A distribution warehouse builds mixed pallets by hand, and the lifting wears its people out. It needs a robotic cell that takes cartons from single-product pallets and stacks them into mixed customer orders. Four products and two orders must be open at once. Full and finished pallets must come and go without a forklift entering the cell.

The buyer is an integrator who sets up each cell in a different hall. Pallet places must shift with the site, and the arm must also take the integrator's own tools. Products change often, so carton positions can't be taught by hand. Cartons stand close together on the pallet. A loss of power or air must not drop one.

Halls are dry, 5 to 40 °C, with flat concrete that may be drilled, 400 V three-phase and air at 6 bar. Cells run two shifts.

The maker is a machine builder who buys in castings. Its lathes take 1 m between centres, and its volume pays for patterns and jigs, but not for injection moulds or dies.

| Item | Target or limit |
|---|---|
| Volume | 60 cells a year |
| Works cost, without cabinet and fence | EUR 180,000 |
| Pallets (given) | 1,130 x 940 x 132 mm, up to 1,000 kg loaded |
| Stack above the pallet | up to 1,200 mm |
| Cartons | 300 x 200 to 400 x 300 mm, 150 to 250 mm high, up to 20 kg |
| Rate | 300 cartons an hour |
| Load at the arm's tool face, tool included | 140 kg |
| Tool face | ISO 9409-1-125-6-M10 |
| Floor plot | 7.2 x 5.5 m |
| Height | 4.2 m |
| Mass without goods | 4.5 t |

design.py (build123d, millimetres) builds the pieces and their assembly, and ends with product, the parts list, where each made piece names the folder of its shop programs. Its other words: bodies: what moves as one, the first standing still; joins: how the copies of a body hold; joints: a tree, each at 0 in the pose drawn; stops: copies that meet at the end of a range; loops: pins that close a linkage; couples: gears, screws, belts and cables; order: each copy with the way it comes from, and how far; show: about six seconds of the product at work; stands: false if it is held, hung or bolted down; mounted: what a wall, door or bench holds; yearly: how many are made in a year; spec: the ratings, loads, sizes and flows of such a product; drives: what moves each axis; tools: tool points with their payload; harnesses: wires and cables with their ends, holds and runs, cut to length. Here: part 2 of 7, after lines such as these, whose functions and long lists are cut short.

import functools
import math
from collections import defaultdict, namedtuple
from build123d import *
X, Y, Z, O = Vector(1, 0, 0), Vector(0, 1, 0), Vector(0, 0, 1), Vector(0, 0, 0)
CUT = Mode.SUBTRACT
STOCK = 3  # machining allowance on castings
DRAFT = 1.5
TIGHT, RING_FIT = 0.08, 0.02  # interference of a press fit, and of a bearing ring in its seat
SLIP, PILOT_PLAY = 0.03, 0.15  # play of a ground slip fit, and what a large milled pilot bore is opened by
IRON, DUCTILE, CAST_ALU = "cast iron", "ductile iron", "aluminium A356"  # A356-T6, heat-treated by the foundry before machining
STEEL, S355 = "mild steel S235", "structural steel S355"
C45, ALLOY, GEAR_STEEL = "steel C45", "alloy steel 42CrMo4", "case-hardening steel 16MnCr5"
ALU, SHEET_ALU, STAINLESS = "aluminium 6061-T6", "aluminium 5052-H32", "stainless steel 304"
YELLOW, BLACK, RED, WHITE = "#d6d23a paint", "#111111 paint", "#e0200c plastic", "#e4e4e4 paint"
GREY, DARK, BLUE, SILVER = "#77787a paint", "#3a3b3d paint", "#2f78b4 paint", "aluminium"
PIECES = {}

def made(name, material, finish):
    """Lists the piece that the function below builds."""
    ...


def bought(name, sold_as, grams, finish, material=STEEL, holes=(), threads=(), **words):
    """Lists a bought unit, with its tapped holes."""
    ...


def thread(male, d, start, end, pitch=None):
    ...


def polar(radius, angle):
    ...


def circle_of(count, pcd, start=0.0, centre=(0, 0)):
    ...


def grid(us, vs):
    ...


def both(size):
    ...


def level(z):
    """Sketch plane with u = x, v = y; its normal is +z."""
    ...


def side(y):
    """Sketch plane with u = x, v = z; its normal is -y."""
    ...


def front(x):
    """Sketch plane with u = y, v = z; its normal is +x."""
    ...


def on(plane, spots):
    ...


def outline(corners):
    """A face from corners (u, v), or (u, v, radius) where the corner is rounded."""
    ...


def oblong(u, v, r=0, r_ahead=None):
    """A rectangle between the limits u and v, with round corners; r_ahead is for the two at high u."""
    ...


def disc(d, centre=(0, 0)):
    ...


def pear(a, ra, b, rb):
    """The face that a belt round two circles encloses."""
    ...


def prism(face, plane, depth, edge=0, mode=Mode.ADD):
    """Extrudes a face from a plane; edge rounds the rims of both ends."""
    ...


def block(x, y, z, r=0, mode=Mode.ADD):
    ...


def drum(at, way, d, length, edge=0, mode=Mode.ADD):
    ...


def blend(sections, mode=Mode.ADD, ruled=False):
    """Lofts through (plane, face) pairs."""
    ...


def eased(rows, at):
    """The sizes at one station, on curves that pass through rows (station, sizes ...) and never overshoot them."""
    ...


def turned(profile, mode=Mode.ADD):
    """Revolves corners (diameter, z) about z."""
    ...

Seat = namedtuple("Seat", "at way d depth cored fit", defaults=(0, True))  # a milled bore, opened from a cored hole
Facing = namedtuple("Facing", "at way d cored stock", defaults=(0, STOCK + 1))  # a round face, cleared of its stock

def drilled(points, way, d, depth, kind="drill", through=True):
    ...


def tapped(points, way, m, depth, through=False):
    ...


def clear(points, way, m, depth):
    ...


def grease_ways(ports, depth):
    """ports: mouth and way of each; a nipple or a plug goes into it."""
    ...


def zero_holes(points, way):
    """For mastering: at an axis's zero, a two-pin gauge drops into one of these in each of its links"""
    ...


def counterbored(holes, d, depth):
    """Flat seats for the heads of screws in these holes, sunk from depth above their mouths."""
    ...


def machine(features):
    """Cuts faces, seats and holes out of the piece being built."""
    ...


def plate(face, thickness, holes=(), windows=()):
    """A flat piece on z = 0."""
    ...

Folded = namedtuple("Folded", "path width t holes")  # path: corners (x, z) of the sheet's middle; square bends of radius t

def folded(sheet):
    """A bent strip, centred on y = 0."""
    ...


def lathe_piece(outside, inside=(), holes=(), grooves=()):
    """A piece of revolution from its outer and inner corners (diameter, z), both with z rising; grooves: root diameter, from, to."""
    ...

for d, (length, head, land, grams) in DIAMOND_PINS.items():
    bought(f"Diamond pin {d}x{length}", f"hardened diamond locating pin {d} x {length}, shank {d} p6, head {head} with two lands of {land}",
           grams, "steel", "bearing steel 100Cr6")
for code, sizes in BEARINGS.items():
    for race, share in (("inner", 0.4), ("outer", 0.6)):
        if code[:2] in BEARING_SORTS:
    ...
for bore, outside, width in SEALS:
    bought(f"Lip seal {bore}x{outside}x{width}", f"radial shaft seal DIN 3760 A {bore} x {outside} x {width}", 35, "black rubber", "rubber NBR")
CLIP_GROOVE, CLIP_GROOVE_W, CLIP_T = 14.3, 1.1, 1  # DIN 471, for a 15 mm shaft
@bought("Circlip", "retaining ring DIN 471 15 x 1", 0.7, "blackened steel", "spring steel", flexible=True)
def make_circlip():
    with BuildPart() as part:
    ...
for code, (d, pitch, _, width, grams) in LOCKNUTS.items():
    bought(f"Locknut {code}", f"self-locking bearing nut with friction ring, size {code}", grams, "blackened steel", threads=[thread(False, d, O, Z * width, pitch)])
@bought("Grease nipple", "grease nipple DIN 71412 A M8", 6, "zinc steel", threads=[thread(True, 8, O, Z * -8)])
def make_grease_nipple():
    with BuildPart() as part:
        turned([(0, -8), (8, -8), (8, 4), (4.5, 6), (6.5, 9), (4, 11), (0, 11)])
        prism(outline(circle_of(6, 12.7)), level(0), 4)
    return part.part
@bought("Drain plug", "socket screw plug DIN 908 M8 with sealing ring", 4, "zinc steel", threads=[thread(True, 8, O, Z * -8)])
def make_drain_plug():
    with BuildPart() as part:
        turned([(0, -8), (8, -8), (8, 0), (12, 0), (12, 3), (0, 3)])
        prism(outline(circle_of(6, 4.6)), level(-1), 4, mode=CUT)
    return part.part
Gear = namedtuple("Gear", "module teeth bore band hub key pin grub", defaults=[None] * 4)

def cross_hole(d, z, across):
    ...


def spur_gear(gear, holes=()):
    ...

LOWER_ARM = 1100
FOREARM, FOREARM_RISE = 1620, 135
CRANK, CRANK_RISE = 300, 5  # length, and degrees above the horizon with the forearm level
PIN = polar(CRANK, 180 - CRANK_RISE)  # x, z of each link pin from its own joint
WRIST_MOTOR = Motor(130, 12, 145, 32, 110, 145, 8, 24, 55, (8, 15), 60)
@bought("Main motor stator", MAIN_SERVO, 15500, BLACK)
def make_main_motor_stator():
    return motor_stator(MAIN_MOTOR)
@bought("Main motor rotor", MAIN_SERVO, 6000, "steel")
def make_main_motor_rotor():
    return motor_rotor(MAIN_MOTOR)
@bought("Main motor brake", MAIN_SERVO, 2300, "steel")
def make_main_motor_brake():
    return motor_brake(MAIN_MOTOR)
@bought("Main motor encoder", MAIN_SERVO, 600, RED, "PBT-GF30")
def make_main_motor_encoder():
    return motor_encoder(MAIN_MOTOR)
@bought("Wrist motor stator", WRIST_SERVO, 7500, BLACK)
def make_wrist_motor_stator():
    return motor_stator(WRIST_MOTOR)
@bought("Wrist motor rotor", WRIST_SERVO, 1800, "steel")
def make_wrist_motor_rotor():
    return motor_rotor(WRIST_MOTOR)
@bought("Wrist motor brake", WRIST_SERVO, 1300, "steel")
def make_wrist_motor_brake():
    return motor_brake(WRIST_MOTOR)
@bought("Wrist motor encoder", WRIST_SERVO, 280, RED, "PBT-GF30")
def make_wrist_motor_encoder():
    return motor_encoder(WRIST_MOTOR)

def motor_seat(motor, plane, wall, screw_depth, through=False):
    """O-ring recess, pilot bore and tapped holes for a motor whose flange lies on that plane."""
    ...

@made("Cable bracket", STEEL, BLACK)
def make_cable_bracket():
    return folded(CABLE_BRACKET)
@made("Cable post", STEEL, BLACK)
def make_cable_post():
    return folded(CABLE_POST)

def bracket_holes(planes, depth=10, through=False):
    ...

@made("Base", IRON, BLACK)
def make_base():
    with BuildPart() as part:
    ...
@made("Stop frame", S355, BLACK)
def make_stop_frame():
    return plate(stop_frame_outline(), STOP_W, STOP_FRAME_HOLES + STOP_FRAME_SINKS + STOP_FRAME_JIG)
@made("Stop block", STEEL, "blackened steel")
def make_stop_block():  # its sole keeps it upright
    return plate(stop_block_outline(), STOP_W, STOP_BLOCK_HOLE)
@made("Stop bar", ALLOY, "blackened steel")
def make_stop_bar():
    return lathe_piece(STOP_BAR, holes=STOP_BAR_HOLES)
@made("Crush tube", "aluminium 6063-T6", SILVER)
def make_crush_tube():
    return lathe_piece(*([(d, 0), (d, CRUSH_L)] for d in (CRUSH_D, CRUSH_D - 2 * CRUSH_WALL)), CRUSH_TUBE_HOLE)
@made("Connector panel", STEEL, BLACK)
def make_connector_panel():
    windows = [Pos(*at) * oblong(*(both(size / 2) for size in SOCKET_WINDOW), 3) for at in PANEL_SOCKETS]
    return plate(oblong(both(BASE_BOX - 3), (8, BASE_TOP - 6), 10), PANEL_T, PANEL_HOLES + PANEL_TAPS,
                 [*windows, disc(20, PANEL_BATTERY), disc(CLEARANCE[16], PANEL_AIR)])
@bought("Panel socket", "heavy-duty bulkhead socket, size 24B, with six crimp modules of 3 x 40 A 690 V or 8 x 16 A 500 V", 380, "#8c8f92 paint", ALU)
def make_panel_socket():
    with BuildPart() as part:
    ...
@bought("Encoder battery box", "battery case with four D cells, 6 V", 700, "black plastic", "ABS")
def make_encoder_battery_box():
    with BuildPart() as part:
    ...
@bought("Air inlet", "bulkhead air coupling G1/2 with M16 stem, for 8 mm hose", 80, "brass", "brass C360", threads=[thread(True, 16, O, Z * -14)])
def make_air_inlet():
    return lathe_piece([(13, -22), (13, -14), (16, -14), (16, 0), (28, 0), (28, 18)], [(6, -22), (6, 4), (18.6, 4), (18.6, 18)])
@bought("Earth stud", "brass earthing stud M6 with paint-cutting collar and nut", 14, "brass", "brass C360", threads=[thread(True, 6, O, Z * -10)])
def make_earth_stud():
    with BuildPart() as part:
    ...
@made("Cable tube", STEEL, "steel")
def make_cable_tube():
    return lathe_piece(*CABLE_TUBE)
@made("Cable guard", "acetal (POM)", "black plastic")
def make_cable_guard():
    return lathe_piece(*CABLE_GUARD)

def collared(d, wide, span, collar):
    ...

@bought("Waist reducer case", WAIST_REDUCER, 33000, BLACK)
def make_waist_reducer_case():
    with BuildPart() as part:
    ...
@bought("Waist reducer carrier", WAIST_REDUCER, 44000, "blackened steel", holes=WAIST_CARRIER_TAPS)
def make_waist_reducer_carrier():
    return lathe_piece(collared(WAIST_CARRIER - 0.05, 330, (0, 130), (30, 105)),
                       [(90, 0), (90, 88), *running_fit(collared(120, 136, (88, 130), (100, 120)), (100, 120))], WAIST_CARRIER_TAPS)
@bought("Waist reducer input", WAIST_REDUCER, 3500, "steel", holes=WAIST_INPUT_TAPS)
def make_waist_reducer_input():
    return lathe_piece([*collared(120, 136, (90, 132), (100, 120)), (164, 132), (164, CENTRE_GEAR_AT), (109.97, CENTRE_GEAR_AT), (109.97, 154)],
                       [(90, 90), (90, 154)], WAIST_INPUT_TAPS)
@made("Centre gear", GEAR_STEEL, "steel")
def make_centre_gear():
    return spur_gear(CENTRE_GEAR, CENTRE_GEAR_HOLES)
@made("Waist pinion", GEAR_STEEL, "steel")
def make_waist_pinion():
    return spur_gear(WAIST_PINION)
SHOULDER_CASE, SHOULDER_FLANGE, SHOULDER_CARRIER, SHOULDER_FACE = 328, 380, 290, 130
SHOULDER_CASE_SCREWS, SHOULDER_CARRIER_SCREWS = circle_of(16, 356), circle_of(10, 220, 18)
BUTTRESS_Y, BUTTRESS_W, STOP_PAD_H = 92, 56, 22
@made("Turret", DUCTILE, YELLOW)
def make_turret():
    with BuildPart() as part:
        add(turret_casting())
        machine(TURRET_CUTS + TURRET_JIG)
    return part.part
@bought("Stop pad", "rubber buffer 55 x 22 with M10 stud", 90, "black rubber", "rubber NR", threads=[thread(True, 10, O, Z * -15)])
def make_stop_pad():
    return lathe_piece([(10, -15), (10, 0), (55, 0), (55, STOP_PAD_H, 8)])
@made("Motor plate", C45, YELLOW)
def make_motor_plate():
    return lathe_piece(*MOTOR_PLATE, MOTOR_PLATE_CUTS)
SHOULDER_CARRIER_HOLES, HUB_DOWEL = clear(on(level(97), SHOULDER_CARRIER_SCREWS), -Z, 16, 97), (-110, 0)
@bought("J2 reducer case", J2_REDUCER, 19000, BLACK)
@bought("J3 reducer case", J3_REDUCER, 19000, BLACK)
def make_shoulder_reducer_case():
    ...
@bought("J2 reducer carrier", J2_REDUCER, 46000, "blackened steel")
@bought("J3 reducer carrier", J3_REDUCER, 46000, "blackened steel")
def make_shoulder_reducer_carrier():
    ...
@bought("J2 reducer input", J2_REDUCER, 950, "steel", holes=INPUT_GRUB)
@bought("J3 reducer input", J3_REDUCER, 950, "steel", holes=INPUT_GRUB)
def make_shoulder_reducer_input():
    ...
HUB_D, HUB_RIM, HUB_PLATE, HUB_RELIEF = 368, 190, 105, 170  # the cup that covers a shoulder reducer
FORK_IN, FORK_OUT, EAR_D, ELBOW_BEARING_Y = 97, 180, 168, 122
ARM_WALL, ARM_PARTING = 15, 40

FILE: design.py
# height, back, front, right, left
ARM_ROWS = [(-70, -130, 160, -182, 50), (50, -160, 168, -182, 50), (170, -150, 152, -182, 52), (255, -102, 138, -178, 88),
            (335, -56, 138, -165, 132), (430, -16, 150, -144, 131), (540, 8, 160, -125, 122), (660, 3, 154, -130, 130),
            (790, -20, 127, -163, 163), (900, -42, 104, -176, 176), (1000, -60, 88, -177, 177), (LOWER_ARM, -76, 80, -176, 176)]
ELBOW_CAP_SCREWS = circle_of(4, 132, 45)
ARM_BRACKETS = [Plane((14, -HUB_PLATE, 60), X, Y), Plane((-5, -50, 952), X + Z * 0.5, Y)]
# As the parallelogram folds, a lug beside the crank's pin lands flat on a rubber pad on the arm's back, 3 degrees past the controller's limit
FOLD_STOP, FOLD_LUG, FOLD_PAD_Y, FOLD_CORE_W = 46, 62, 62, 30
CRANK_LINE = Plane(O, (PIN[0], 0, PIN[1]), Y)  # u runs to the crank's pin, v toward the lower arm
FOLD_PAD = Plane(Rot(0, FOLD_STOP, 0) * CRANK_LINE.location * Plane((CRANK, FOLD_LUG + STOP_PAD_H, FOLD_PAD_Y), X, -Y).location)


def hub_holes(hand):
    face, wall = side(hand * SHOULDER_FACE), SHOULDER_FACE - HUB_PLATE
    return tapped(on(face, SHOULDER_CARRIER_SCREWS), Y * -hand, 16, wall, True) + drilled(on(face, [HUB_DOWEL]), Y * -hand, 16, wall, "ream")


def hub_zero(hand):
    return zero_holes([(HUB_D / 2, hand * 160, 0)], -X)


def jacking_holes(hand):
    """Screws in these push a hub off its reducer."""
    return tapped(on(side(hand * HUB_PLATE), circle_of(2, 130, 160)), Y * hand, 8, SHOULDER_FACE - 3 - HUB_PLATE, True)


def hub_cup(hand):
    for d, y in ((SHOULDER_CASE + 10, SHOULDER_FACE + 5), (HUB_RELIEF, SHOULDER_FACE - 3)):
        drum(Y * hand * y, Y * hand, d, 70, mode=CUT)


def hub_seat(hand):
    return Seat(Y * hand * (SHOULDER_FACE + 5), Y * -hand, SHOULDER_CARRIER + PILOT_PLAY, 5, HUB_RELIEF)


def ear_cuts(hand):
    at, way = Vector(0, hand * FORK_OUT, LOWER_ARM), Y * -hand
    deep = FORK_OUT - ELBOW_BEARING_Y
    return [Facing(at, way, EAR_D + 8, 80), Seat(at, way, 95 - RING_FIT, deep, 82), Seat(at + way * deep, way, 88, 12, 82),
            *tapped([at + p for p in on(side(0), ELBOW_CAP_SCREWS)], way, 5, 10)]


ARM_CUTS = [hub_seat(-1), *ear_cuts(-1), *ear_cuts(1)]
ARM_EQUIPMENT = [(-15, 945), (65, 945)]
ARM_CLAMP_HOLES = [hole for hand in (-1, 1) for hole in drilled(on(side(hand * 174), [(5, 860), (55, 860)]), Y * -hand, 8, 22)]
ARM_JIG = [*jacking_holes(-1), *ARM_CLAMP_HOLES, *(hole for hand in (-1, 1) for hole in tapped(on(side(hand * 177), ARM_EQUIPMENT), Y * -hand, 10, 18)), *bracket_holes(ARM_BRACKETS),
           *tapped([FOLD_PAD.origin], -FOLD_PAD.z_dir, 10, 19, True)]


def arm_section(back, ahead, right, left, r):
    """A box section whose flanks lean in from the parting line."""
    behind, before = (abs(x - ARM_PARTING) * math.tan(math.radians(DRAFT)) for x in (back, ahead))
    return outline([(ARM_PARTING, right), (ahead, right + before, r), (ahead, left - before, r),
                    (ARM_PARTING, left), (back, left - behind, r), (back, right + behind, r)])


@functools.cache
def lower_arm_skin():
    with BuildPart() as part:
        blend([(front(x), oblong((FOLD_PAD_Y - half, FOLD_PAD_Y + half), z, half - 6)) for x, half, z in ((-146, 30, (262, 312)), (-12, 34, (258, 356)))], ruled=True)
        prism(disc(200), FOLD_PAD, 60, mode=CUT)
        blend([(level(h), arm_section(*eased(ARM_ROWS, h), 14)) for h in range(ARM_ROWS[0][0], LOWER_ARM + 1, 65)])
    return part.part


@functools.cache
def lower_arm_room():
    sections = []
    for h in sorted([*range(-100, 876, 65), 325]):  # closer where the left flank bends
        back, ahead, right, left = eased(ARM_ROWS, h)
        beside_hub = 4 - HUB_PLATE - max(h - 200, 0) * 0.3
        sections.append((level(h), oblong((back + ARM_WALL, ahead - ARM_WALL), (max(right + ARM_WALL, beside_hub), left - ARM_WALL), 10)))
    over_hub = [(level(h), oblong((back + 20, ahead - 20), (right + 18, -80), 10)) for h in (188, 240, 290, 340) for back, ahead, right, _ in [eased(ARM_ROWS, h)]]
    prong = [(68, 850), (140, 850), (148, 900), (148, 1035, 10), (114, 1035, 10), (114, 985, 10), (68, 968, 10)]
    with BuildPart() as part:
        blend(sections, ruled=True)
        blend(over_hub, ruled=True)
        for hand in (-1, 1):
            prism(outline([(hand * u, *rest) for u, *rest in prong]), front(-12), 80)
        prism(outline([(-30, 276), (-93, 276, 6), (-118, 307, 5), (-30, 335)]), side(FOLD_PAD_Y + FOLD_CORE_W / 2), FOLD_CORE_W)  # cores out the stop pad's boss
        drum((32, 0, 840), Z, 76, 80)  # the harness leaves here
    return part.part


@functools.cache
def lower_arm_body():
    with BuildPart() as part:
        add(lower_arm_skin())
        prism(outline([(-220, -120), (136, -120), (136, 140, 110), (-220, 140)]), side(80), 80 + HUB_PLATE, mode=CUT)
        drum(Y * -HUB_PLATE, -Y, HUB_D, FORK_OUT + STOCK - HUB_PLATE, 5)
        prism(outline([polar(175, 212), (*polar(236, 212), 4), (*polar(236, 204), 10), polar(178, 188)]), side(-128), 54)  # stop lug
        hub_cup(-1)
        drum((0, -FORK_OUT - STOCK, LOWER_ARM), Y, EAR_D, 2 * (FORK_OUT + STOCK), 4)
        notch = [(50, 905, 14), (50, 985, 10), (FORK_IN, 1000, 14), (FORK_IN, 1250)]
        prism(outline(notch + [(-u, *rest) for u, *rest in notch[::-1]]), front(-150), 300, mode=CUT)
        prism(outline([(-12, 1010), (-90, 1010), (-90, 890)]), side(FORK_IN - 3), 2 * FORK_IN - 6, mode=CUT)  # room for the elbow's tail
        drum((0, -200, LOWER_ARM), Y, 82, 400, mode=CUT)
    return part.part


@made("Lower arm", DUCTILE, YELLOW)
def make_lower_arm():
    with BuildPart() as part:
        add(lower_arm_body())
        add(lower_arm_room(), mode=CUT)
        machine(ARM_CUTS + ARM_JIG + hub_holes(-1) + hub_zero(-1))
    return part.part


# ---------------------------------------------------------------- crank, link and their pins

LINK_Y, LINK_WIDTH, EYE_D = 122.5, 59, 104
INNER_EAR, OUTER_EAR = (58, 90), (155, 190)
PIN_SCREWS = circle_of(4, 76, 45)
PIN_AT = Vector(PIN[0], OUTER_EAR[1], PIN[1])
CLEVIS_CUTS = [Facing(PIN_AT, -Y, EYE_D + 8), Seat(PIN_AT, -Y, 50, OUTER_EAR[1] - INNER_EAR[0] + 0.5),
               *tapped([PIN_AT + p for p in on(side(0), PIN_SCREWS)], -Y, 6, 12)]
CRANK_CUTS = [hub_seat(1), *CLEVIS_CUTS]


def clevis(root, root_r, bridge):
    """Two ears from a root to the link pin, tied by a bridge; both are distances from the joint."""
    root = polar(root, 180 - CRANK_RISE)
    prism(pear(root, root_r, PIN, EYE_D / 2 - 2), side(INNER_EAR[1]), INNER_EAR[1] - INNER_EAR[0], 5)
    prism(pear(root, root_r, PIN, EYE_D / 2 - 2), side(OUTER_EAR[1] - 4), OUTER_EAR[1] - OUTER_EAR[0] - 6, 5)
    drum(PIN_AT + Y * STOCK, -Y, EYE_D, OUTER_EAR[1] - OUTER_EAR[0] + STOCK, 3)
    prism(disc(2 * root_r - 14, polar(bridge, 180 - CRANK_RISE)), side(OUTER_EAR[0] + 15), OUTER_EAR[0] - INNER_EAR[1] + 30)


@functools.cache
def crank_casting():
    with BuildPart() as part:
        revolve(outline([(0, HUB_PLATE), (150, HUB_PLATE, 10), (HUB_D / 2, 128, 10), (HUB_D / 2, HUB_RIM, 5), (0, HUB_RIM)]), Axis.Y)
        clevis(185, 54, 182)
        prism(disc(70, (238, 54)), CRANK_LINE.offset(INNER_EAR[0] - 1), 15, mode=CUT)  # clears the lower arm's edge while the pad gives
        prism(oblong((CRANK - 30, CRANK + 30), (38, FOLD_LUG), 4), CRANK_LINE.offset(FOLD_PAD_Y - 27), 54)
        prism(outline([(140, -75, 8), (196, -75, 8), (196, -10, 8), (172, 40, 8), (140, 40, 8)]), side(125), 55, 5)  # stop lug
        hub_cup(1)
    return part.part


@made("Crank", DUCTILE, YELLOW)
def make_crank():
    with BuildPart() as part:
        add(crank_casting())
        machine(CRANK_CUTS + jacking_holes(1) + hub_holes(1) + hub_zero(1))
    return part.part


LINK_BAR, LINK_SHOULDER, LINK_WEB, EYE_CORE = (-148, -44), 2.5, 16, 60
LINK_CUTS = [cut for hand in (-1, 1) for z in (0, LOWER_ARM) for at in [Vector(0, hand * LINK_WIDTH / 2, z)]
             for cut in (Facing(at, Y * -hand, EYE_D + 8, 56), Seat(at, Y * -hand, 68 - RING_FIT, LINK_WIDTH / 2 - LINK_SHOULDER, EYE_CORE))]
LINK_JIG = drilled([(sum(LINK_BAR) / 2, LINK_WEB, z) for z in (260, LOWER_ARM / 2, LOWER_ARM - 260)], -Y, 8, 2 * LINK_WEB)  # for the fixture
LINK_PORTS = [(Z * -(EYE_D / 2), Z), (Z * (LOWER_ARM + EYE_D / 2), -Z)]  # grease goes in between the two bearings
LINK_GREASE = [hole._replace(d=3) if hole.kind == "drill" else hole for hole in grease_ways(LINK_PORTS, (EYE_D - EYE_CORE) / 2 + 1)]


@functools.cache
def link_skin():
    half = [(LINK_BAR[1], 150, 90), (36, 22), (-34, -26), (LINK_BAR[0], 125, 170)]
    bar = outline(half + [(u, LOWER_ARM - v, *r) for u, v, *r in half[::-1]])
    recess = oblong((LINK_BAR[0] + 22, LINK_BAR[1] - 22), (230, LOWER_ARM - 230), 20)
    with BuildPart() as part:
        extrude(side(0) * bar, LINK_WIDTH / 2 - 4, both=True, taper=3)
        for z in (0, LOWER_ARM):
            extrude(side(0) * disc(EYE_D, (0, z)), LINK_WIDTH / 2 + STOCK, both=True, taper=3)
        for hand in (-1, 1):
            blend([(side(hand * LINK_WIDTH / 2), recess),
                   (side(hand * LINK_WEB), oblong((LINK_BAR[0] + 30, LINK_BAR[1] - 30), (238, LOWER_ARM - 238), 12))], CUT, True)
    return part.part


@made("Link", DUCTILE, YELLOW)
def make_link():
    with BuildPart() as part:
        add(link_skin())
        for z in (0, LOWER_ARM):
            drum((0, -40, z), Y, EYE_CORE, 80, mode=CUT)
        machine(LINK_CUTS + LINK_JIG + LINK_GREASE)
    return part.part


# z = 0 is the face of the outer ear
PIN_NECK = 46  # the neck and the sleeve carry the seals' lips
LINK_PIN = [(37, -146), (40, -144.5), (40, -PIN_NECK), (47.97, -PIN_NECK), (49.97, 1.5 - PIN_NECK), (49.97, 0), (100, 0), (100, 8), (96, 10)]
LINK_PIN_THREAD = (-146, -132)
LINK_PIN_HOLES = clear(on(level(4), PIN_SCREWS), -Z, 6, 4)
LINK_PIN_CUTS = LINK_PIN_HOLES + counterbored(LINK_PIN_HOLES, 11, 6)
PIN_SLEEVE = ([(48.95, 0), (49.95, 0.5), (49.95, PIN_NECK - 1.5), (47.95, PIN_NECK)], [(41.05, 0), (40.05, 0.5), (40.05, PIN_NECK - 0.5), (41.05, PIN_NECK)])


@made("Crank pin", ALLOY, BLACK)
@made("Tail pin", ALLOY, YELLOW)
def make_link_pin():
    return lathe_piece(LINK_PIN, holes=LINK_PIN_CUTS)


# Ground to suit its eye: 0.04 under the gap measured between the two seated cones, which is their preload
CONE_SPACER = [[(d, z) for z in both(LINK_SHOULDER)] for d in (50, 40.3)]


@made("Cone spacer", C45, "steel")
def make_cone_spacer():
    return lathe_piece(*CONE_SPACER)


@made("Pin sleeve", C45, "blackened steel")
def make_pin_sleeve():
    return lathe_piece(*PIN_SLEEVE)


# The shaft slips through the elbow housing. Its nuts clamp cones and spacers against the housing's faces, which centres it in the fork.
ELBOW_BORE, BOSS_Y = 62, 90
ELBOW_SHAFT_END = [(ELBOW_BORE - SLIP, BOSS_Y - 2), (60, BOSS_Y - 1), (60, 157), (56, 159)]
ELBOW_SHAFT = [*((d, -z) for d, z in ELBOW_SHAFT_END[::-1]), *ELBOW_SHAFT_END]
# its rim carries the seal's lip; its length is ground to suit the bearings' preload
ELBOW_SPACER = ([(70, BOSS_Y), (70, ELBOW_BEARING_Y - 3), (67, ELBOW_BEARING_Y)], [(61.05, BOSS_Y), (60.05, BOSS_Y + 0.5), (60.05, ELBOW_BEARING_Y)])
ELBOW_THREAD = (159, 143)
ELBOW_CAP = [(93.9, -5), (94.9, -4.5), (94.9, 0), (162, 0), (162, 6), (158, 8)]
ELBOW_CAP_HOLES = clear(on(level(3), ELBOW_CAP_SCREWS), -Z, 5, 3)
ELBOW_CAP_CUTS = ELBOW_CAP_HOLES + counterbored(ELBOW_CAP_HOLES, 10, 5)


@made("Elbow shaft", ALLOY, "steel")
def make_elbow_shaft():
    return lathe_piece(ELBOW_SHAFT)


@made("Elbow spacer", C45, "steel")
def make_elbow_spacer():
    return lathe_piece(*ELBOW_SPACER)


@made("Elbow cap", ALU, BLACK)
def make_elbow_cap():
    return lathe_piece(ELBOW_CAP, holes=ELBOW_CAP_CUTS)


PIECES["Elbow shaft"]["threads"] = [thread(True, 60, Z * hand * ELBOW_THREAD[0], Z * hand * ELBOW_THREAD[1], 2) for hand in (-1, 1)]
for name in ("Crank pin", "Tail pin"):
    PIECES[name]["threads"] = [thread(True, 40, Z * LINK_PIN_THREAD[0], Z * LINK_PIN_THREAD[1], 1.5)]

# ---------------------------------------------------------------- elbow housing, about the elbow

GEARBOX_BACK, GEARBOX_WALL, ELBOW_FACE, ELBOW_FLANGE_D = -135, 14, 85, 210
MOTOR_PINION = Gear(2, 33, WRIST_MOTOR.shaft, (0, 18), (40, 18, 40), (8, 15.3), grub=(6, 29))
ROLL_WHEEL = Gear(2, 41, 15, (14, 28), (28, 0, 14), pin=(4, 7))
PITCH_WHEEL = Gear(2, 41, 40, (14, 28), (54, 0, 14), pin=(6, 7))
ELBOW_CENTRES = MOTOR_PINION.teeth + ROLL_WHEEL.teeth
PITCH_MOTOR_SEAT, ROLL_MOTOR_SEAT = (Plane((GEARBOX_BACK, y, FOREARM_RISE + z), Z, -X) for y, z in (polar(ELBOW_CENTRES, a) for a in (20, 180)))
FOREARM_SCREWS = circle_of(14, 184, 90 + 180 / 14)
FOREARM_DOWELS = circle_of(2, 184, 90)
ELBOW_PORTS = [(Vector(x, 0, FOREARM_RISE + 92), -Z) for x in (-20, 25)] + [(Vector(20, -86, FOREARM_RISE), Y)]
ELBOW_BRACKET = Plane((-92, ROLL_MOTOR_SEAT.origin.Y - 72.5, FOREARM_RISE - 10), Z, -Y)
EAR_GAP = 6  # between the motors' boxes and the lower arm's ears, both as cast
ELBOW_AXIS = Vector(ELBOW_FACE, 0, FOREARM_RISE)
ELBOW_CUTS = [Facing(ELBOW_AXIS, -X, ELBOW_FLANGE_D + 8, 96), Seat(ELBOW_AXIS, -X, 124, 10, 100),
              *tapped([ELBOW_AXIS + p for p in on(front(0), FOREARM_SCREWS)], -X, 10, 17),
              *drilled([ELBOW_AXIS + p for p in on(front(0), FOREARM_DOWELS)], -X, 8, 14, "ream", False),
              *(cut for seat in (PITCH_MOTOR_SEAT, ROLL_MOTOR_SEAT)
                for cut in (Facing(seat.origin, X, 196, 100), *motor_seat(WRIST_MOTOR, seat, GEARBOX_WALL + 1, 18))),
              Facing(Y * BOSS_Y, -Y, 116, 52), Facing(Y * -BOSS_Y, Y, 116, 52), *CLEVIS_CUTS]
ELBOW_SHAFT_SEATS = [Seat(Y * hand * BOSS_Y, Y * -hand, ELBOW_BORE, 52, ELBOW_BORE - 2 * STOCK) for hand in (-1, 1)]
ELBOW_CLAMP_HOLES = drilled([seat.origin + (84, y, z) for seat, y, z in ((ROLL_MOTOR_SEAT, -61, -36), (PITCH_MOTOR_SEAT, 61, 36), (PITCH_MOTOR_SEAT, 61, -36))],
                            -X, 8, 84 + STOCK)
ELBOW_CLAMP_SINKS = drilled([hole.at - X * hole.depth for hole in ELBOW_CLAMP_HOLES], X, 17, 10, through=False)
ELBOW_JIG = [*grease_ways(ELBOW_PORTS, 46), *bracket_holes([ELBOW_BRACKET]), *tapped(on(side(INNER_EAR[0]), grid((-258, -232), (44,))), Y, 8, 14)]

@functools.cache
def elbow_casting():
    axis = Z * FOREARM_RISE
    with BuildPart() as part:
        drum(axis + X * -70, X, 172, 140, 10)
        drum(axis + X * 55, X, ELBOW_FLANGE_D, ELBOW_FACE + STOCK - 55, 4)
        block((-60, 60), both(24), (FOREARM_RISE + 60, FOREARM_RISE + 92), 8)
        for seat in (PITCH_MOTOR_SEAT, ROLL_MOTOR_SEAT):
            prism(oblong(both(68), both(72.5), 18), seat.offset(-84), 84 + STOCK, 3)
        drum(Y * -BOSS_Y, -Y, EAR_D + 2 * EAR_GAP, FORK_OUT - BOSS_Y, mode=CUT)
        drum(Y * -(BOSS_Y + STOCK), Y, 108, 2 * (BOSS_Y + STOCK), 3)
        prism(outline([(-62, -62, 58), (62, -62, 58), (62, 110), (-95, 110), (-95, 50, 20)]), side(80), 160, 6)
        prism(pear((0, 0), 58, polar(185, 180 - CRANK_RISE), 38), side(INNER_EAR[1] - 3), 44, 5)
        clevis(185, 42, 185)
        drum(axis + X * (GEARBOX_BACK + GEARBOX_WALL), X, 100, 240, mode=CUT)
        for seat in (PITCH_MOTOR_SEAT, ROLL_MOTOR_SEAT):
            drum(seat.origin - X * 20, X, WRIST_MOTOR.pilot - 2 * STOCK, 91, 8, CUT)
        drum(Y * -100, Y, ELBOW_BORE - 2 * STOCK, 200, mode=CUT)
        prism(outline([(-45, -45, 42), (45, -45, 42), (45, 68, 10), (-45, 68, 10)]), side(48), 96, 5, CUT)
    return part.part


@made("Elbow housing", DUCTILE, YELLOW)
def make_elbow_housing():
    with BuildPart() as part:
        add(elbow_casting())
        machine(ELBOW_CUTS + ELBOW_SHAFT_SEATS + ELBOW_CLAMP_HOLES + ELBOW_CLAMP_SINKS + ELBOW_JIG)
    return part.part


# z = 0 at the forearm's face, rising toward the motors. Its two bearings hold the pitch tube's end stiffly, which keeps it from whirling.
CARRIER_LENGTH, TUBE_SEAT = 142, 62 - RING_FIT
BEARING_CARRIER = ([(124 - PILOT_PLAY, 0), (124 - PILOT_PLAY, 9.5), (123, 10), (74, 10), (74, CARRIER_LENGTH - 1), (72, CARRIER_LENGTH)],
                   [(63, 0), *collared(TUBE_SEAT, 56, (0.5, CARRIER_LENGTH - 0.5), (12, CARRIER_LENGTH - 12)), (63, CARRIER_LENGTH)])


@made("Bearing carrier", ALU, SILVER)
def make_bearing_carrier():
    return lathe_piece(*BEARING_CARRIER)


# ---------------------------------------------------------------- wrist gearing, about the wrist's centre

SPUR_BAND, SPUR_PIN = (12, 26), 6
TRANSFER_GEAR, TRANSFER_PINION = (Gear(2, teeth, 15, SPUR_BAND, (28, 0, SPUR_BAND[0]), pin=(4, SPUR_PIN)) for teeth in (46, 32))
TUBE_GEAR = Gear(2, 32, 40, (14, 28), (54, 0, 14), pin=(6, 7))
IDLER_GEAR = Gear(2, 46, 32 - RING_FIT, (0, 14))
# At the peak of 31 N m, doubled for speed, the mitre gears have 360 MPa at the root and 1400 on the flank.
MITRE_MODULE, MITRE_TEETH, MITRE_BACK, MITRE_PIN = 2.5, 20, 37, 32
# stations of a spindle, from the apex of its mitre gear
MITRE_ROOM, SPINDLE_NOSE, SLEEVE_SEAT, SLEEVE_END, SPUR_AT = 12, 20, 60, 65, 66
SPINDLE_END = SPUR_AT + SPUR_BAND[1]
WRIST_BACK, NECK_Y = -222, (-46, 36)
ROLL_DROP = 2 * TRANSFER_GEAR.teeth
PITCH_TRAIN = TRANSFER_PINION.teeth + 2 * IDLER_GEAR.teeth + TRANSFER_GEAR.teeth
OFFSET_Z = math.sqrt(PITCH_TRAIN ** 2 - (WRIST_BACK + SLEEVE_SEAT) ** 2)
OFFSET_Y = math.sqrt((TUBE_GEAR.teeth + TRANSFER_PINION.teeth) ** 2 - OFFSET_Z ** 2)
CORNER = Vector(WRIST_BACK + SLEEVE_SEAT, OFFSET_Y, OFFSET_Z)  # apex of the pitch drive's mitre pair
IDLER = tuple(v * ROLL_DROP / PITCH_TRAIN for v in (CORNER.X, CORNER.Z))

# Each mitre gear and its bearings make a cartridge, which slips into its bore and is held by four screws in its flange.
# The shim under the flange is ground to suit the mesh's backlash; screws in the two tapped holes jack the cartridge out.
# seat: station of the housing's face; flange: diameter and thickness; flat: from the axis, on +x; screw: length
Cartridge = namedtuple("Cartridge", "d seat flange flat pcd screw")
SLEEVE = Cartridge(55, SLEEVE_SEAT, (75, 4), 29.5, 65, 14)
TRUNNION = SLEEVE._replace(seat=-NECK_Y[0], flange=(75.01, 13), screw=25)  # its flange is the journal of J4's second bearing, k5
QUILL = Cartridge(58, -WRIST_BACK, (90, 5), 34, 80, 14)  # it reaches down the neck, and its head holds the pitch tube's bearing
SHIM_T, QUILL_NOSE, QUILL_END = 1, 134, 239
ROLL_WHEEL_AT, PITCH_WHEEL_AT, TUBE_GEAR_AT = FOREARM + 90, FOREARM + 58, QUILL_END + 29  # behind the wrist's centre
TUBE_SPAN = (QUILL_END - 12, PITCH_WHEEL_AT + 28)


def flanged(c, beyond):
    """Corners of a cartridge's flange, from its fit to the diameter beyond it."""
    under, top = c.seat + SHIM_T, c.seat + SHIM_T + c.flange[1]
    return [(c.d - SLIP, under), (c.flange[0] - 1, under), (c.flange[0], under + 0.5), (c.flange[0], top), *([(beyond, top)] if beyond else [])]


def flange_holes(c):
    return clear(on(level(c.seat + SHIM_T + c.flange[1]), circle_of(4, c.pcd, 45)), -Z, 5, c.flange[1])


def flange_cuts(c):
    return flange_holes(c) + tapped(on(level(c.seat + SHIM_T + c.flange[1]), circle_of(2, c.pcd, 90)), -Z, 5, c.flange[1], True)


def flange_spots(c, plane, station):
    """Where a cartridge's screws pass that station; plane lies at its apex."""
    return on(plane.offset(station), circle_of(4, c.pcd, 45))


def flatted(c, d):
    return disc(d) - oblong((c.flat, d), both(d))


BEARING_SEAT = 35 - RING_FIT
SLEEVE_BORE = [(BEARING_SEAT, MITRE_BACK + 11), (31, MITRE_BACK + 11), (31, SLEEVE_END - 11), (BEARING_SEAT, SLEEVE_END - 11),
               (BEARING_SEAT, SLEEVE_END - 0.5), (36, SLEEVE_END)]
SPINDLE_SLEEVE, TRUNNION_SLEEVE = (([(c.d - 1, nose), (c.d - SLIP, nose + 0.5), *flanged(c, tail), *([(tail, SLEEVE_END)] if tail else [])],
                                    [(36, nose), (BEARING_SEAT, nose + 0.5), *SLEEVE_BORE]) for c, nose, tail in ((SLEEVE, MITRE_BACK, 0), (TRUNNION, 31, 50)))
PIN_NOTCH_W = 8  # across the trunnion sleeve's nose, for the mitre gear's pin, its punch and its anvil
PIN_NOTCH_FLOOR = MITRE_PIN + PIN_NOTCH_W / 2
QUILL_SEAT = 62 + SLIP  # the tube's front bearing floats, as the aluminium forearm grows more than the tube
ROLL_QUILL = ([(50, MITRE_BACK), (52, MITRE_BACK + 1), (52, QUILL_NOSE - 3), (QUILL.d - SLIP, QUILL_NOSE + 3), *flanged(QUILL, 67), (67, QUILL_END)],
              [(36, MITRE_BACK), (BEARING_SEAT, MITRE_BACK + 0.5), (BEARING_SEAT, SLEEVE_END), (31, SLEEVE_END), (31, TUBE_SPAN[0] - 1), (56, TUBE_SPAN[0] - 1),
               (56, TUBE_SPAN[0]), (QUILL_SEAT, TUBE_SPAN[0]), (QUILL_SEAT, QUILL_END - 0.5), (63, QUILL_END)])
QUILL_SPACER = [[(d, z) for z in (MITRE_BACK + 11, SLEEVE_END - 11)] for d in (34.9, 30)]
SPINDLE_HOLES = cross_hole(4, MITRE_PIN, 15) + cross_hole(4, SPUR_AT + SPUR_PIN, 15)
ROLL_SHAFT_HOLES = cross_hole(4, MITRE_PIN, 15) + cross_hole(4, ROLL_WHEEL_AT + 7, 15)
PITCH_TUBE_HOLES = [*cross_hole(6, TUBE_GEAR_AT - 7, 40), *cross_hole(6, PITCH_WHEEL_AT + 7, 40)]
TUBE_END_SEAT = drilled([Z * TUBE_SPAN[1]], -Z, 32 - RING_FIT, 9, through=False)
# the tube's lead-ins: for its front bearing, for the bulkhead's seal, and inside for the steadies' O-rings
TUBE_MOUTH = drilled([Z * TUBE_SPAN[0]], Z, 33, 0.4, through=False)
TUBE_LEAD_INS = [[(39, TUBE_SPAN[0]), (40, TUBE_SPAN[0] + 1.5)], [(40, TUBE_SPAN[1] - 3), (39, TUBE_SPAN[1])], [(31, TUBE_SPAN[0] + 1), (30, TUBE_SPAN[0] + 4)]]
PITCH_TUBE = (TUBE_LEAD_INS[0] + TUBE_LEAD_INS[1], [(32, TUBE_SPAN[0]), *TUBE_LEAD_INS[2], (30, TUBE_SPAN[1])])
# The roll shaft runs in a ball bearing in the tube's rear end, next to its wheel, and in two steadies between: no span is over 550 mm,
# which whirls at 6000 rpm. Circlips locate each steady's two bearings on the shaft; the O-ring in its groove suits the tube's drawn bore.
STEADIES, STEADY_L, STEADY_GROOVE = (590, 1140), 20, (26, 8.3, 11.7)
STEADY_BUSH = ([(27.6, 0), (29.6, 3), (29.6, STEADY_L - 3), (27.6, STEADY_L)],
               [(24.6, 0), *collared(24 - RING_FIT, 21.5, (0.3, STEADY_L - 0.3), (5, STEADY_L - 5)), (24.6, STEADY_L)])
CLIP_GROOVES = [(CLIP_GROOVE, z, z + CLIP_GROOVE_W) for at in STEADIES for z in (at - CLIP_GROOVE_W, at + STEADY_L)]
# pressed into the gear case's floor, and screwed to its cover
IDLER_SHOULDER, IDLER_TOP = 16, 32
IDLER_STUD = [(19, -8), (20.05, -7.5), (20.05, 0), (40, 0), (40, 10.5), (20, 10.5), (20, IDLER_SHOULDER), (15.01, IDLER_SHOULDER),
              (15.01, IDLER_TOP - 0.5), (14, IDLER_TOP)]
IDLER_STUD_TAPS = tapped([Z * IDLER_TOP], -Z, 6, 10)
TRANSFER_GEAR_HOLES = drilled(on(level(SPUR_BAND[1]), circle_of(4, SLEEVE.pcd, 45)), -Z, 12, SPUR_BAND[1] - SPUR_BAND[0])  # the flange's screws go in through these


@made("Motor pinion", GEAR_STEEL, "steel")
def make_motor_pinion():
    return spur_gear(MOTOR_PINION)


@made("Roll wheel", GEAR_STEEL, "steel")
def make_roll_wheel():
    return spur_gear(ROLL_WHEEL)


@made("Pitch wheel", GEAR_STEEL, "steel")
def make_pitch_wheel():
    return spur_gear(PITCH_WHEEL)


@made("Transfer gear", GEAR_STEEL, "steel")
def make_transfer_gear():
    return spur_gear(TRANSFER_GEAR, TRANSFER_GEAR_HOLES)


@made("Transfer pinion", GEAR_STEEL, "steel")
def make_transfer_pinion():
    return spur_gear(TRANSFER_PINION)


@made("Tube gear", GEAR_STEEL, "steel")
def make_tube_gear():
    return spur_gear(TUBE_GEAR)


@made("Idler gear", GEAR_STEEL, "steel")
def make_idler_gear():
    return spur_gear(IDLER_GEAR)


@bought("Mitre gear", f"case-hardened, lapped mitre bevel gear, module {MITRE_MODULE}, {MITRE_TEETH} teeth, face 11, bore 15", 125, "steel", GEAR_STEEL)
def make_mitre_gear():
    """The apex of the pitch cone is the origin; heights and widths of the teeth are in half modules."""
    def cone(height, share, across=0.0):
        return Vector(MITRE_TEETH + height / math.sqrt(2), across, MITRE_TEETH - height / math.sqrt(2)) * (share * MITRE_MODULE / 2)

    toe, gap = 0.68, [(-2.5, 0.85), (0, 1.68), (2.4, 2.95)]
    with BuildPart() as part:
        rim = [cone(-4, toe), cone(2, toe), cone(2, 1), cone(-3.5, 1)]
        turned([(15, rim[0].Z), *((2 * p.X, p.Z) for p in rim), (28, rim[3].Z), (28, MITRE_BACK - 1), (20, MITRE_BACK - 1), (20, MITRE_BACK), (15, MITRE_BACK)])
        space = Solid.make_loft([Wire.make_polygon([cone(h, share, w) for h, w in gap] + [cone(h, share, -w) for h, w in gap[::-1]])
                                 for share in (toe - 0.05, 1.03)], True)
        add([space.rotate(Axis.Z, 360 * (k + 0.5) / MITRE_TEETH) for k in range(MITRE_TEETH)], mode=CUT)
        machine(cross_hole(4, MITRE_PIN, 28))
    return part.part


SPINDLE_LANDS = [(15, SPINDLE_NOSE + 0.5, MITRE_BACK), (15.01, MITRE_BACK, SLEEVE_END), (15, SLEEVE_END, SPINDLE_END - 0.5)]  # m5 under the bearings
SPINDLE = [(14, SPINDLE_NOSE), *((d, z) for d, *ends in SPINDLE_LANDS for z in ends), (14, SPINDLE_END)]


@made("Spindle", ALLOY, "steel")
def make_spindle():
    return lathe_piece(SPINDLE, holes=SPINDLE_HOLES)


@made("Roll shaft", "hardened shaft steel", "steel")
def make_roll_shaft():
    return lathe_piece([(15, SPINDLE_NOSE), (15, ROLL_WHEEL_AT + 28)], holes=ROLL_SHAFT_HOLES, grooves=CLIP_GROOVES)


@made("Pitch tube", "hardened shaft steel", "steel")
def make_pitch_tube():
    return lathe_piece(*PITCH_TUBE, PITCH_TUBE_HOLES + TUBE_MOUTH + TUBE_END_SEAT)


def cartridge_sleeve(c, outside, inside):
    with BuildPart() as part:
        turned([*outside, *inside[::-1]])
        block((c.flat, c.flange[0]), both(c.flange[0]), (outside[0][1], outside[-1][1]), mode=CUT)
        machine(flange_cuts(c))
    return part.part


def cartridge_shim(c):
    return plate(flatted(c, c.flange[0] - 1), SHIM_T, clear(flange_spots(c, Plane.XY, 0), Z, 5, SHIM_T), [disc(c.d + 0.4)])


@made("Spindle sleeve", C45, "steel")
def make_spindle_sleeve():
    return cartridge_sleeve(SLEEVE, *SPINDLE_SLEEVE)


@made("Trunnion sleeve", C45, "steel")
def make_trunnion_sleeve():
    with BuildPart() as part:
        add(lathe_piece(*TRUNNION_SLEEVE, flange_cuts(TRUNNION)))
        block(both(TRUNNION.d), both(PIN_NOTCH_W / 2), (0, PIN_NOTCH_FLOOR), mode=CUT)
    return part.part


@made("Roll quill", C45, "steel")
def make_roll_quill():
    return cartridge_sleeve(QUILL, *ROLL_QUILL)


@made("Quill spacer", C45, "steel")
def make_quill_spacer():
    return lathe_piece(*QUILL_SPACER)


@made("Sleeve shim", STEEL, "steel")
def make_sleeve_shim():
    return cartridge_shim(SLEEVE)


@made("Quill shim", STEEL, "steel")
def make_quill_shim():
    return cartridge_shim(QUILL)


@made("Steady bush", ALU, SILVER)
def make_steady_bush():
    return lathe_piece(*STEADY_BUSH, grooves=[STEADY_GROOVE])


@made("Idler stud", ALLOY, "steel")
def make_idler_stud():
    return lathe_piece(IDLER_STUD, holes=IDLER_STUD_TAPS)


# ---------------------------------------------------------------- forearm: x from the elbow, on its own axis

FOREARM_END, FOREARM_D, FOREARM_BORE, FOREARM_FLANGE = FOREARM + WRIST_BACK, 136, 104, 20
WRIST_SCREWS, WRIST_DOWELS = ([polar(68, a) for a in angles] for angles in ((0, 105, 156, 207, 258, 309), (130, 335)))
FOREARM_PADS, PAD_TOP = (360, 500, 1060), 76
FOREARM_BRACKETS = [Plane((x, -PAD_TOP, -24), Z, -Y) for x in (300, 730, 1160)]
OUTLET_SEAT, OUTLET_SCREWS = Plane((960, -PAD_TOP, 0), X, -Y), grid([0], both(15))
FOREARM_HOLES = clear(on(front(ELBOW_FACE + FOREARM_FLANGE), FOREARM_SCREWS), -X, 10, FOREARM_FLANGE)
FOREARM_JIG = [*FOREARM_HOLES, *drilled(on(front(ELBOW_FACE), FOREARM_DOWELS), X, 8, 14, "ream", False),
               *tapped(on(front(FOREARM_END), WRIST_SCREWS), -X, 10, 23), *drilled(on(front(FOREARM_END), WRIST_DOWELS), -X, 8, 14, "ream", False)]
# A bulkhead with a lip seal on the pitch tube closes the grease room of the offset gears
BULKHEAD = (1316, 1332)
BULKHEAD_SEAT = drilled([X * BULKHEAD[1]], -X, 50, 7, through=False)
FOREARM_PORTS = [(Vector(1342, -69, 0), Y), (Vector(1342, 0, -69), Z)]
FOREARM_JIG += grease_ways(FOREARM_PORTS, 21)
FOREARM_PAD_HOLES = [*bracket_holes(FOREARM_BRACKETS), *tapped(on(OUTLET_SEAT, OUTLET_SCREWS), Y, 6, 10),
                     *tapped(on(level(PAD_TOP), grid(FOREARM_PADS, both(15))), -Z, 8, 12)]


def bulge(r, share, r_top):
    """The forearm's section where it swells round the offset gear."""
    return pear((0, 0), r, (OFFSET_Y * share, OFFSET_Z * share), r_top)


@functools.cache
def forearm_skin():
    with BuildPart() as part:
        start, flange, end = ELBOW_FACE - STOCK, ELBOW_FACE + FOREARM_FLANGE, FOREARM_END + STOCK
        revolve(outline([(start, 0), (start, ELBOW_FLANGE_D / 2), (flange, ELBOW_FLANGE_D / 2, 3), (flange, 78, 4), (230, FOREARM_D / 2, 300),
                         (1180, FOREARM_D / 2, 100), (1290, 58), (1290, 0)]), Axis.X)
        blend([(front(1090), bulge(60, 0.4, 38)), (front(1235), bulge(66, 1, 48)), (front(FOREARM_END - 45), bulge(66, 1, 48)),
               (front(FOREARM_END - 32), bulge(81, 1, 49)), (front(end), bulge(81, 1, 49))], ruled=True)
        for pad in (*(Plane(X * x, X, Z) for x in FOREARM_PADS), *(Plane(X * plane.origin.X, X, -Y) for plane in (*FOREARM_BRACKETS, OUTLET_SEAT))):
            blend([(pad.offset(50), oblong(both(18), both(32), 8)), (pad.offset(PAD_TOP), oblong(both(15), both(29), 6))], ruled=True)
        for at, way in FOREARM_PORTS:
            drum(at, way, 20, 10)
    return part.part


@functools.cache
def forearm_room():
    with BuildPart() as part:
        revolve(outline([(0, 0), (0, FOREARM_BORE / 2), (1170, FOREARM_BORE / 2), (1280, 42), (1280, 0)]), Axis.X)
        blend([(front(1130), bulge(44, 0.35, 26)), (front(1245), bulge(50, 1, 40)), (front(FOREARM_END + 80), bulge(50, 1, 40))], ruled=True)
        prism(disc(240) - disc(44), front(BULKHEAD[0]), BULKHEAD[1] - BULKHEAD[0], mode=CUT)
    return part.part


@made("Forearm", CAST_ALU, YELLOW)
def make_forearm():
    with BuildPart() as part:
        add(forearm_skin())
        add(forearm_room(), mode=CUT)
        machine([Facing(X * ELBOW_FACE, X, 240), Facing(X * FOREARM_END, -X, 240), *FOREARM_JIG, *FOREARM_PAD_HOLES, *BULKHEAD_SEAT])
    return part.part


# The arm's own tool cable and hose end at this outlet; the stretch that J4 flexes is plugged in here and at the swivel
OUTLET_X, OUTLET_T = -19, 3
OUTLET_COUPLER, OUTLET_AIR = (Plane((OUTLET_X, y, 30), Y, X) for y in (-24, 20))
OUTLET_BRACKET = Folded([(14, OUTLET_T / 2), (OUTLET_X - OUTLET_T / 2, OUTLET_T / 2), (OUTLET_X - OUTLET_T / 2, 50)], 88, OUTLET_T,
                        [*clear(on(level(OUTLET_T), OUTLET_SCREWS), -Z, 6, OUTLET_T), *drilled([OUTLET_COUPLER.origin], -X, 25.3, OUTLET_T),
                         *drilled([OUTLET_AIR.origin], -X, 16.3, OUTLET_T)])


@made("Outlet bracket", STEEL, BLACK)
def make_outlet_bracket():
    return folded(OUTLET_BRACKET)


@bought("Tool coupler", "M23 bulkhead coupler, 12 poles of 8 A, socket to pins, with M25 x 1.5 stem", 75, "zinc steel", "brass C360",
        threads=[thread(True, 25, O, Z * -11, 1.5)])
def make_tool_coupler():
    return lathe_piece([(23, -22), (23, -11), (25, -11), (25, 0), (32, 0), (32, 4), (23, 4), (23, 20)])


@bought("Coupler nut", "brass lock nut M25 x 1.5", 9, "zinc steel", "brass C360", threads=[thread(False, 25, O, Z * 4, 1.5)])
def make_coupler_nut():
    return plate(outline(circle_of(6, 30 / math.cos(math.pi / 6))), 4, windows=[disc(25)])


@bought("Air coupling", "self-sealing bulkhead quick coupling with M16 stem, for 8 mm hose", 60, "brass", "brass C360", threads=[thread(True, 16, O, Z * -14)])
def make_air_coupling():
    return lathe_piece([(13, -22), (13, -14), (16, -14), (16, 0), (24, 0), (24, 6), (20, 6), (20, 10), (23, 10), (23, 28)], [(6, -22), (6, 28)])


# ---------------------------------------------------------------- wrist, about its centre

NECK_R, CASE_Y, CASE_FLOOR = 49, 92, 8
CASE_T = CASE_FLOOR + IDLER_TOP
# J4's carrier is centred by its spigot. Its screws, at 40 kN each, hold 1800 N m by friction; either of two diamond pins bears the rest of the peak.
PITCH_CARRIER_SCREWS, PITCH_DOWELS = ([polar(38, turn) for a in angles for turn in both(a)] for angles in ((14, 42, 96, 122), (69,)))
PITCH_SPIGOT, PITCH_CASE_SCREWS = 36, circle_of(10, 176, 0)
# the cartridges, each at the apex of its mitre gear and with its flat on +x; those of the quill and the offset spindle face each other
QUILL_PLANE, OFFSET_PLANE = Plane(O, (0, OFFSET_Y, OFFSET_Z), -X), Plane(CORNER, (0, -OFFSET_Y, -OFFSET_Z), -X)
CORNER_PLANE, CROSS_PLANE, DROP_PLANE = Plane(CORNER, (-CORNER.X, 0, -CORNER.Z), Y), Plane(O, -Z, -Y), Plane(Z * -ROLL_DROP, Z, -Y)
CASE_SCREWS = [(p.X, p.Z) for p in flange_spots(SLEEVE, CORNER_PLANE, 0)]
WRIST_BASE_HOLES = clear(on(front(WRIST_BACK + 15), WRIST_SCREWS), -X, 10, 15)
SLEEVE_CORE = SLEEVE.d - 2 * STOCK


def cartridge_seat(c, plane, face, bottom=MITRE_ROOM):
    """The bore from the station face down to the station bottom, and the flange's tapped holes."""
    return [Seat(plane.offset(face).origin, -plane.z_dir, c.d, face - bottom, c.d - 2 * STOCK),
            *tapped(flange_spots(c, plane, face), -plane.z_dir, 5, c.screw - c.flange[1] + 1)]


WRIST_BASE_CUTS = [Facing(X * WRIST_BACK, X, 236, 46), *drilled(on(front(WRIST_BACK), WRIST_DOWELS), X, 8, 15, "ream"),
                   *cartridge_seat(QUILL, QUILL_PLANE, QUILL.seat, QUILL_NOSE - 2), *cartridge_seat(SLEEVE, OFFSET_PLANE, SLEEVE.seat),
                   Facing(Y * NECK_Y[0], Y, 92), *cartridge_seat(TRUNNION, CROSS_PLANE, TRUNNION.seat),
                   Facing(Y * NECK_Y[1], -Y, 104), Seat(Y * NECK_Y[1], -Y, PITCH_SPIGOT, 4.5), *tapped(on(side(NECK_Y[1]), PITCH_CARRIER_SCREWS), -Y, 10, 18),
                   *drilled(on(side(NECK_Y[1]), PITCH_DOWELS), -Y, 12, 14, "ream", False),
                   Facing(Vector(CORNER.X, CASE_Y, CORNER.Z), -Y, 88), *cartridge_seat(SLEEVE, CORNER_PLANE, CASE_Y - OFFSET_Y)]
# a nipple and an outlet for each mitre pair
WRIST_PORTS = [(Vector(-24, -4, NECK_R - 2), -Z), (Vector(-64, -4, 2 - NECK_R), Z), (CORNER + (-17, 0, 44), -Z), (CORNER + (42, 0, 8), -X)]
WRIST_BASE_JIG = grease_ways(WRIST_PORTS, 28) + zero_holes([(0, -30, NECK_R)], -Z)


@functools.cache
def wrist_base_casting():
    neck = oblong((NECK_Y[0] + 2, NECK_Y[1] - 1), both(NECK_R - 2), 28)
    with BuildPart() as part:
        prism(bulge(81, 1, 49), front(WRIST_BACK - STOCK), 15 + STOCK)
        blend([(front(WRIST_BACK + 10), oblong(both(56), both(56), 54)), (front(-115), neck), (front(0), neck)], ruled=True)
        drum(Y * (NECK_Y[0] + 1), Y, 2 * NECK_R, NECK_Y[1] - NECK_Y[0] - 1 + STOCK, 2)
        drum(Y * (NECK_Y[0] - STOCK), Y, 84, 10)
        drum((WRIST_BACK + 5, OFFSET_Y, OFFSET_Z), X, 76, 90, 10)
        drum((CORNER.X, OFFSET_Y - 10, CORNER.Z), Y, 80, CASE_Y + STOCK - OFFSET_Y + 10, 3)
        for port in WRIST_PORTS[2:]:
            drum(*port, 22, 14)
        for plane, start in ((OFFSET_PLANE, -18), (CROSS_PLANE, 9), (CORNER_PLANE, 9)):
            prism(disc(SLEEVE_CORE - abs(plane.z_dir.Y)), plane.offset(start), 75 - start, mode=CUT)
        nose, fit = QUILL.d / 2 - 0.5, QUILL.d / 2 - STOCK
        revolve(outline([(18, 0), (18, 19.5), (-10, 19.5), (-19, nose), (-QUILL_NOSE, nose), (-QUILL_NOSE - 5, fit), (WRIST_BACK - 10, fit), (WRIST_BACK - 10, 0)]),
                Axis.X, mode=CUT)
    return part.part


@made("Wrist base", DUCTILE, YELLOW)
def make_wrist_base():
    with BuildPart() as part:
        add(wrist_base_casting())
        machine(WRIST_BASE_CUTS + WRIST_BASE_HOLES)
        machine(WRIST_BASE_JIG)
    return part.part


# The pitch gear case and its cover lie with their x along the gear train; their z runs outward along the wrist's y.
CASE_SEAT = Plane(Y * CASE_Y, (CORNER.X, 0, CORNER.Z), Y)
CASE_CORNER, CASE_IDLER = (PITCH_TRAIN, 0), (ROLL_DROP, 0)


def in_case(spots):
    return [tuple(CASE_SEAT.to_local_coords(p))[:2] for p in on(side(CASE_Y), spots)]


PITCH_COVER_SCREWS = [polar(r, hand * a) for r, a in ((78, 145), (78, 70), (147, 19)) for hand in (-1, 1)]
# A steel ring spreads the load of the carrier's screws over the floor, at 80 MPa; the corner cartridge's screws hold the case's far end.
CLAMP_RING, CLAMP_RING_T, RING_SEAT, CORNER_SEAT = (56, 96), 3, CASE_FLOOR - 2, OFFSET_Y + SLEEVE.seat - CASE_Y
CLAMP_RING_HOLES = clear(on(level(CLAMP_RING_T), in_case(PITCH_CARRIER_SCREWS)), -Z, 10, CLAMP_RING_T)
PITCH_CASE_CUTS = [*(Seat(Vector(*spot, CASE_T), -Z, d, CASE_T - floor, 0, False)
                     for spot, d, floor in (((0, 0), 144, CASE_FLOOR), (CASE_IDLER, 102, CASE_FLOOR), (CASE_CORNER, 78, CORNER_SEAT))),
                   Seat(Z * CASE_FLOOR, -Z, CLAMP_RING[1] + 1, CASE_FLOOR - RING_SEAT, 0, False), Seat(Z * RING_SEAT, -Z, 40, RING_SEAT),
                   Seat(Vector(*CASE_CORNER, CORNER_SEAT), -Z, SLEEVE.d + 0.1, CORNER_SEAT), *drilled([(*CASE_IDLER, CASE_FLOOR)], -Z, 20, CASE_FLOOR, "ream"),
                   *clear(on(level(RING_SEAT), in_case(PITCH_CARRIER_SCREWS)), -Z, 10, RING_SEAT),
                   *clear(on(level(CORNER_SEAT), in_case(CASE_SCREWS)), -Z, 5, CORNER_SEAT), *tapped(on(level(CASE_T), PITCH_COVER_SCREWS), -Z, 4, 10)]
COVER_T = 8
IDLER_COVER_HOLE = clear([(*CASE_IDLER, COVER_T)], -Z, 6, COVER_T)
PITCH_COVER_HOLES = clear(on(level(COVER_T), PITCH_COVER_SCREWS), -Z, 4, COVER_T)
PITCH_COVER_TAPS = tapped(on(level(COVER_T), [polar(60, 55), (PITCH_TRAIN + 15, -20)]), -Z, 8, COVER_T, True)


def pitch_case_outline():
    return pear((0, 0), 84, CASE_CORNER, 48)


@made("Pitch gear case", ALU, YELLOW)
def make_pitch_gear_case():
    return plate(pitch_case_outline(), CASE_T, PITCH_CASE_CUTS)


@made("Clamp ring", C45, "steel")
def make_clamp_ring():
    return plate(disc(CLAMP_RING[1]), CLAMP_RING_T, CLAMP_RING_HOLES, [disc(CLAMP_RING[0])])


@made("Pitch cover", ALU, YELLOW)
def make_pitch_cover():
    return plate(pitch_case_outline(), COVER_T, PITCH_COVER_HOLES + IDLER_COVER_HOLE + PITCH_COVER_TAPS)


HOUSING_BOTTOM, HOUSING_X, GEAR_SIDE, GEAR_FLOOR, EAR_Y = -154, 98, -94, -SLEEVE.seat, (NECK_Y[1] + 2, 68)
MITRE_BOSS = 35
ROLL_CASE_SCREWS, ROLL_CARRIER_SCREWS = circle_of(8, 173, 22.5), circle_of(6, 100, 15)
ROLL_COVER_SCREWS = grid(both(44), (42, -46, -138))
TRUNNION_FLOAT = 0.5  # J4's second bearing slides in its seat and follows the shim; the reducer locates the housing
HOUSING_CUTS = [Facing(Vector(0, GEAR_SIDE, -48), Y, 250),
                *(Seat(Vector(0, GEAR_SIDE, z), Y, 102, GEAR_FLOOR - GEAR_SIDE, 0, False) for z in (0, -ROLL_DROP)),
                Seat(Y * GEAR_FLOOR, Y, 95 + SLIP, 10 + TRUNNION_FLOAT), Seat(Y * (GEAR_FLOOR + 10), Y, 90, 3, 0, False),
                *cartridge_seat(SLEEVE, DROP_PLANE, SLEEVE.seat), *tapped(on(side(GEAR_SIDE), ROLL_COVER_SCREWS), Y, 5, 10),
                Facing(Y * EAR_Y[1], -Y, 202, 140), Seat(Y * EAR_Y[1], -Y, 158, 22, 98), *tapped(on(side(EAR_Y[1]), PITCH_CASE_SCREWS), -Y, 8, 20),
                Facing(Z * HOUSING_BOTTOM, Z, 270), Seat(Z * HOUSING_BOTTOM, Z, 90, 6), Seat(Z * (HOUSING_BOTTOM + 6), Z, 56, 54, 56 - 2 * STOCK, False),
                *tapped(on(level(HOUSING_BOTTOM), ROLL_CASE_SCREWS), Z, 8, 14)]
# nipple and outlet of the third mitre pair, and the outlet of the spur gears' room
HOUSING_PORTS = [(Vector(MITRE_BOSS, 0, -101), -X), (Vector(-MITRE_BOSS, 0, -101), X), (Vector(-58, -77, -60), X)]
HOUSING_JIG = [*(hole for at, way in HOUSING_PORTS[:2] for hole in tapped([at], way, 8, 12, True)), *grease_ways(HOUSING_PORTS[2:], 22),
               *zero_holes([(0, 50, 98)], -Z), *zero_holes([(HOUSING_X, 0, HOUSING_BOTTOM + 12)], -X)]


def roll_case_outline(stock=0):
    return outline([(-58, HOUSING_BOTTOM - stock, 4), (58, HOUSING_BOTTOM - stock, 4), (58, 58, 28), (-58, 58, 28)])


@functools.cache
def wrist_housing_casting():
    with BuildPart() as part:
        prism(oblong(both(HOUSING_X), (GEAR_SIDE + 1, 98), 42), level(HOUSING_BOTTOM - STOCK - 10), 48, 10)
        block(both(150), both(150), (-200, HOUSING_BOTTOM - STOCK), mode=CUT)
        prism(roll_case_outline(STOCK), side(NECK_Y[0] - 2), NECK_Y[0] - 2 - GEAR_SIDE + STOCK)
        drum(Y * EAR_Y[0], Y, 196, EAR_Y[1] - EAR_Y[0] + STOCK, 4)
        prism(outline([(-80, -130), (80, -130), (72, -60), (-72, -60)]), side(EAR_Y[1] - 3), 26, 4)
        prism(oblong(both(MITRE_BOSS), (HOUSING_BOTTOM, MITRE_BOSS - ROLL_DROP), MITRE_BOSS - 1), side(EAR_Y[0] + 6), 96)
        drum((0, GEAR_FLOOR, -ROLL_DROP), Y, 78, 17, 2)  # metal behind the cartridge's screws
        drum(Y * NECK_Y[1], Y, 102, 50, mode=CUT)
        drum(Y * (EAR_Y[1] - 22 + STOCK), Y, 158 - 2 * STOCK, 30, mode=CUT)
        for z in (0, -ROLL_DROP):
            drum((0, GEAR_FLOOR - STOCK, z), -Y, 102 - 2 * STOCK, 50, mode=CUT)
        prism(disc(SLEEVE_CORE), DROP_PLANE.offset(MITRE_ROOM - 1), 55, mode=CUT)
        drum(Z * (HOUSING_BOTTOM - STOCK), Z, 56 - 2 * STOCK, 64, mode=CUT)
    return part.part


@made("Wrist housing", CAST_ALU, YELLOW)
def make_wrist_housing():
    with BuildPart() as part:
        add(wrist_housing_casting())
        machine(HOUSING_CUTS + HOUSING_JIG)
    return part.part


ROLL_COVER_HOLES = clear(on(level(COVER_T), ROLL_COVER_SCREWS), -Z, 5, COVER_T)
ROLL_COVER_BRACKET = Plane((12, -20, COVER_T), -X, Z)
STAY_SCREWS = grid(both(28), [-146])
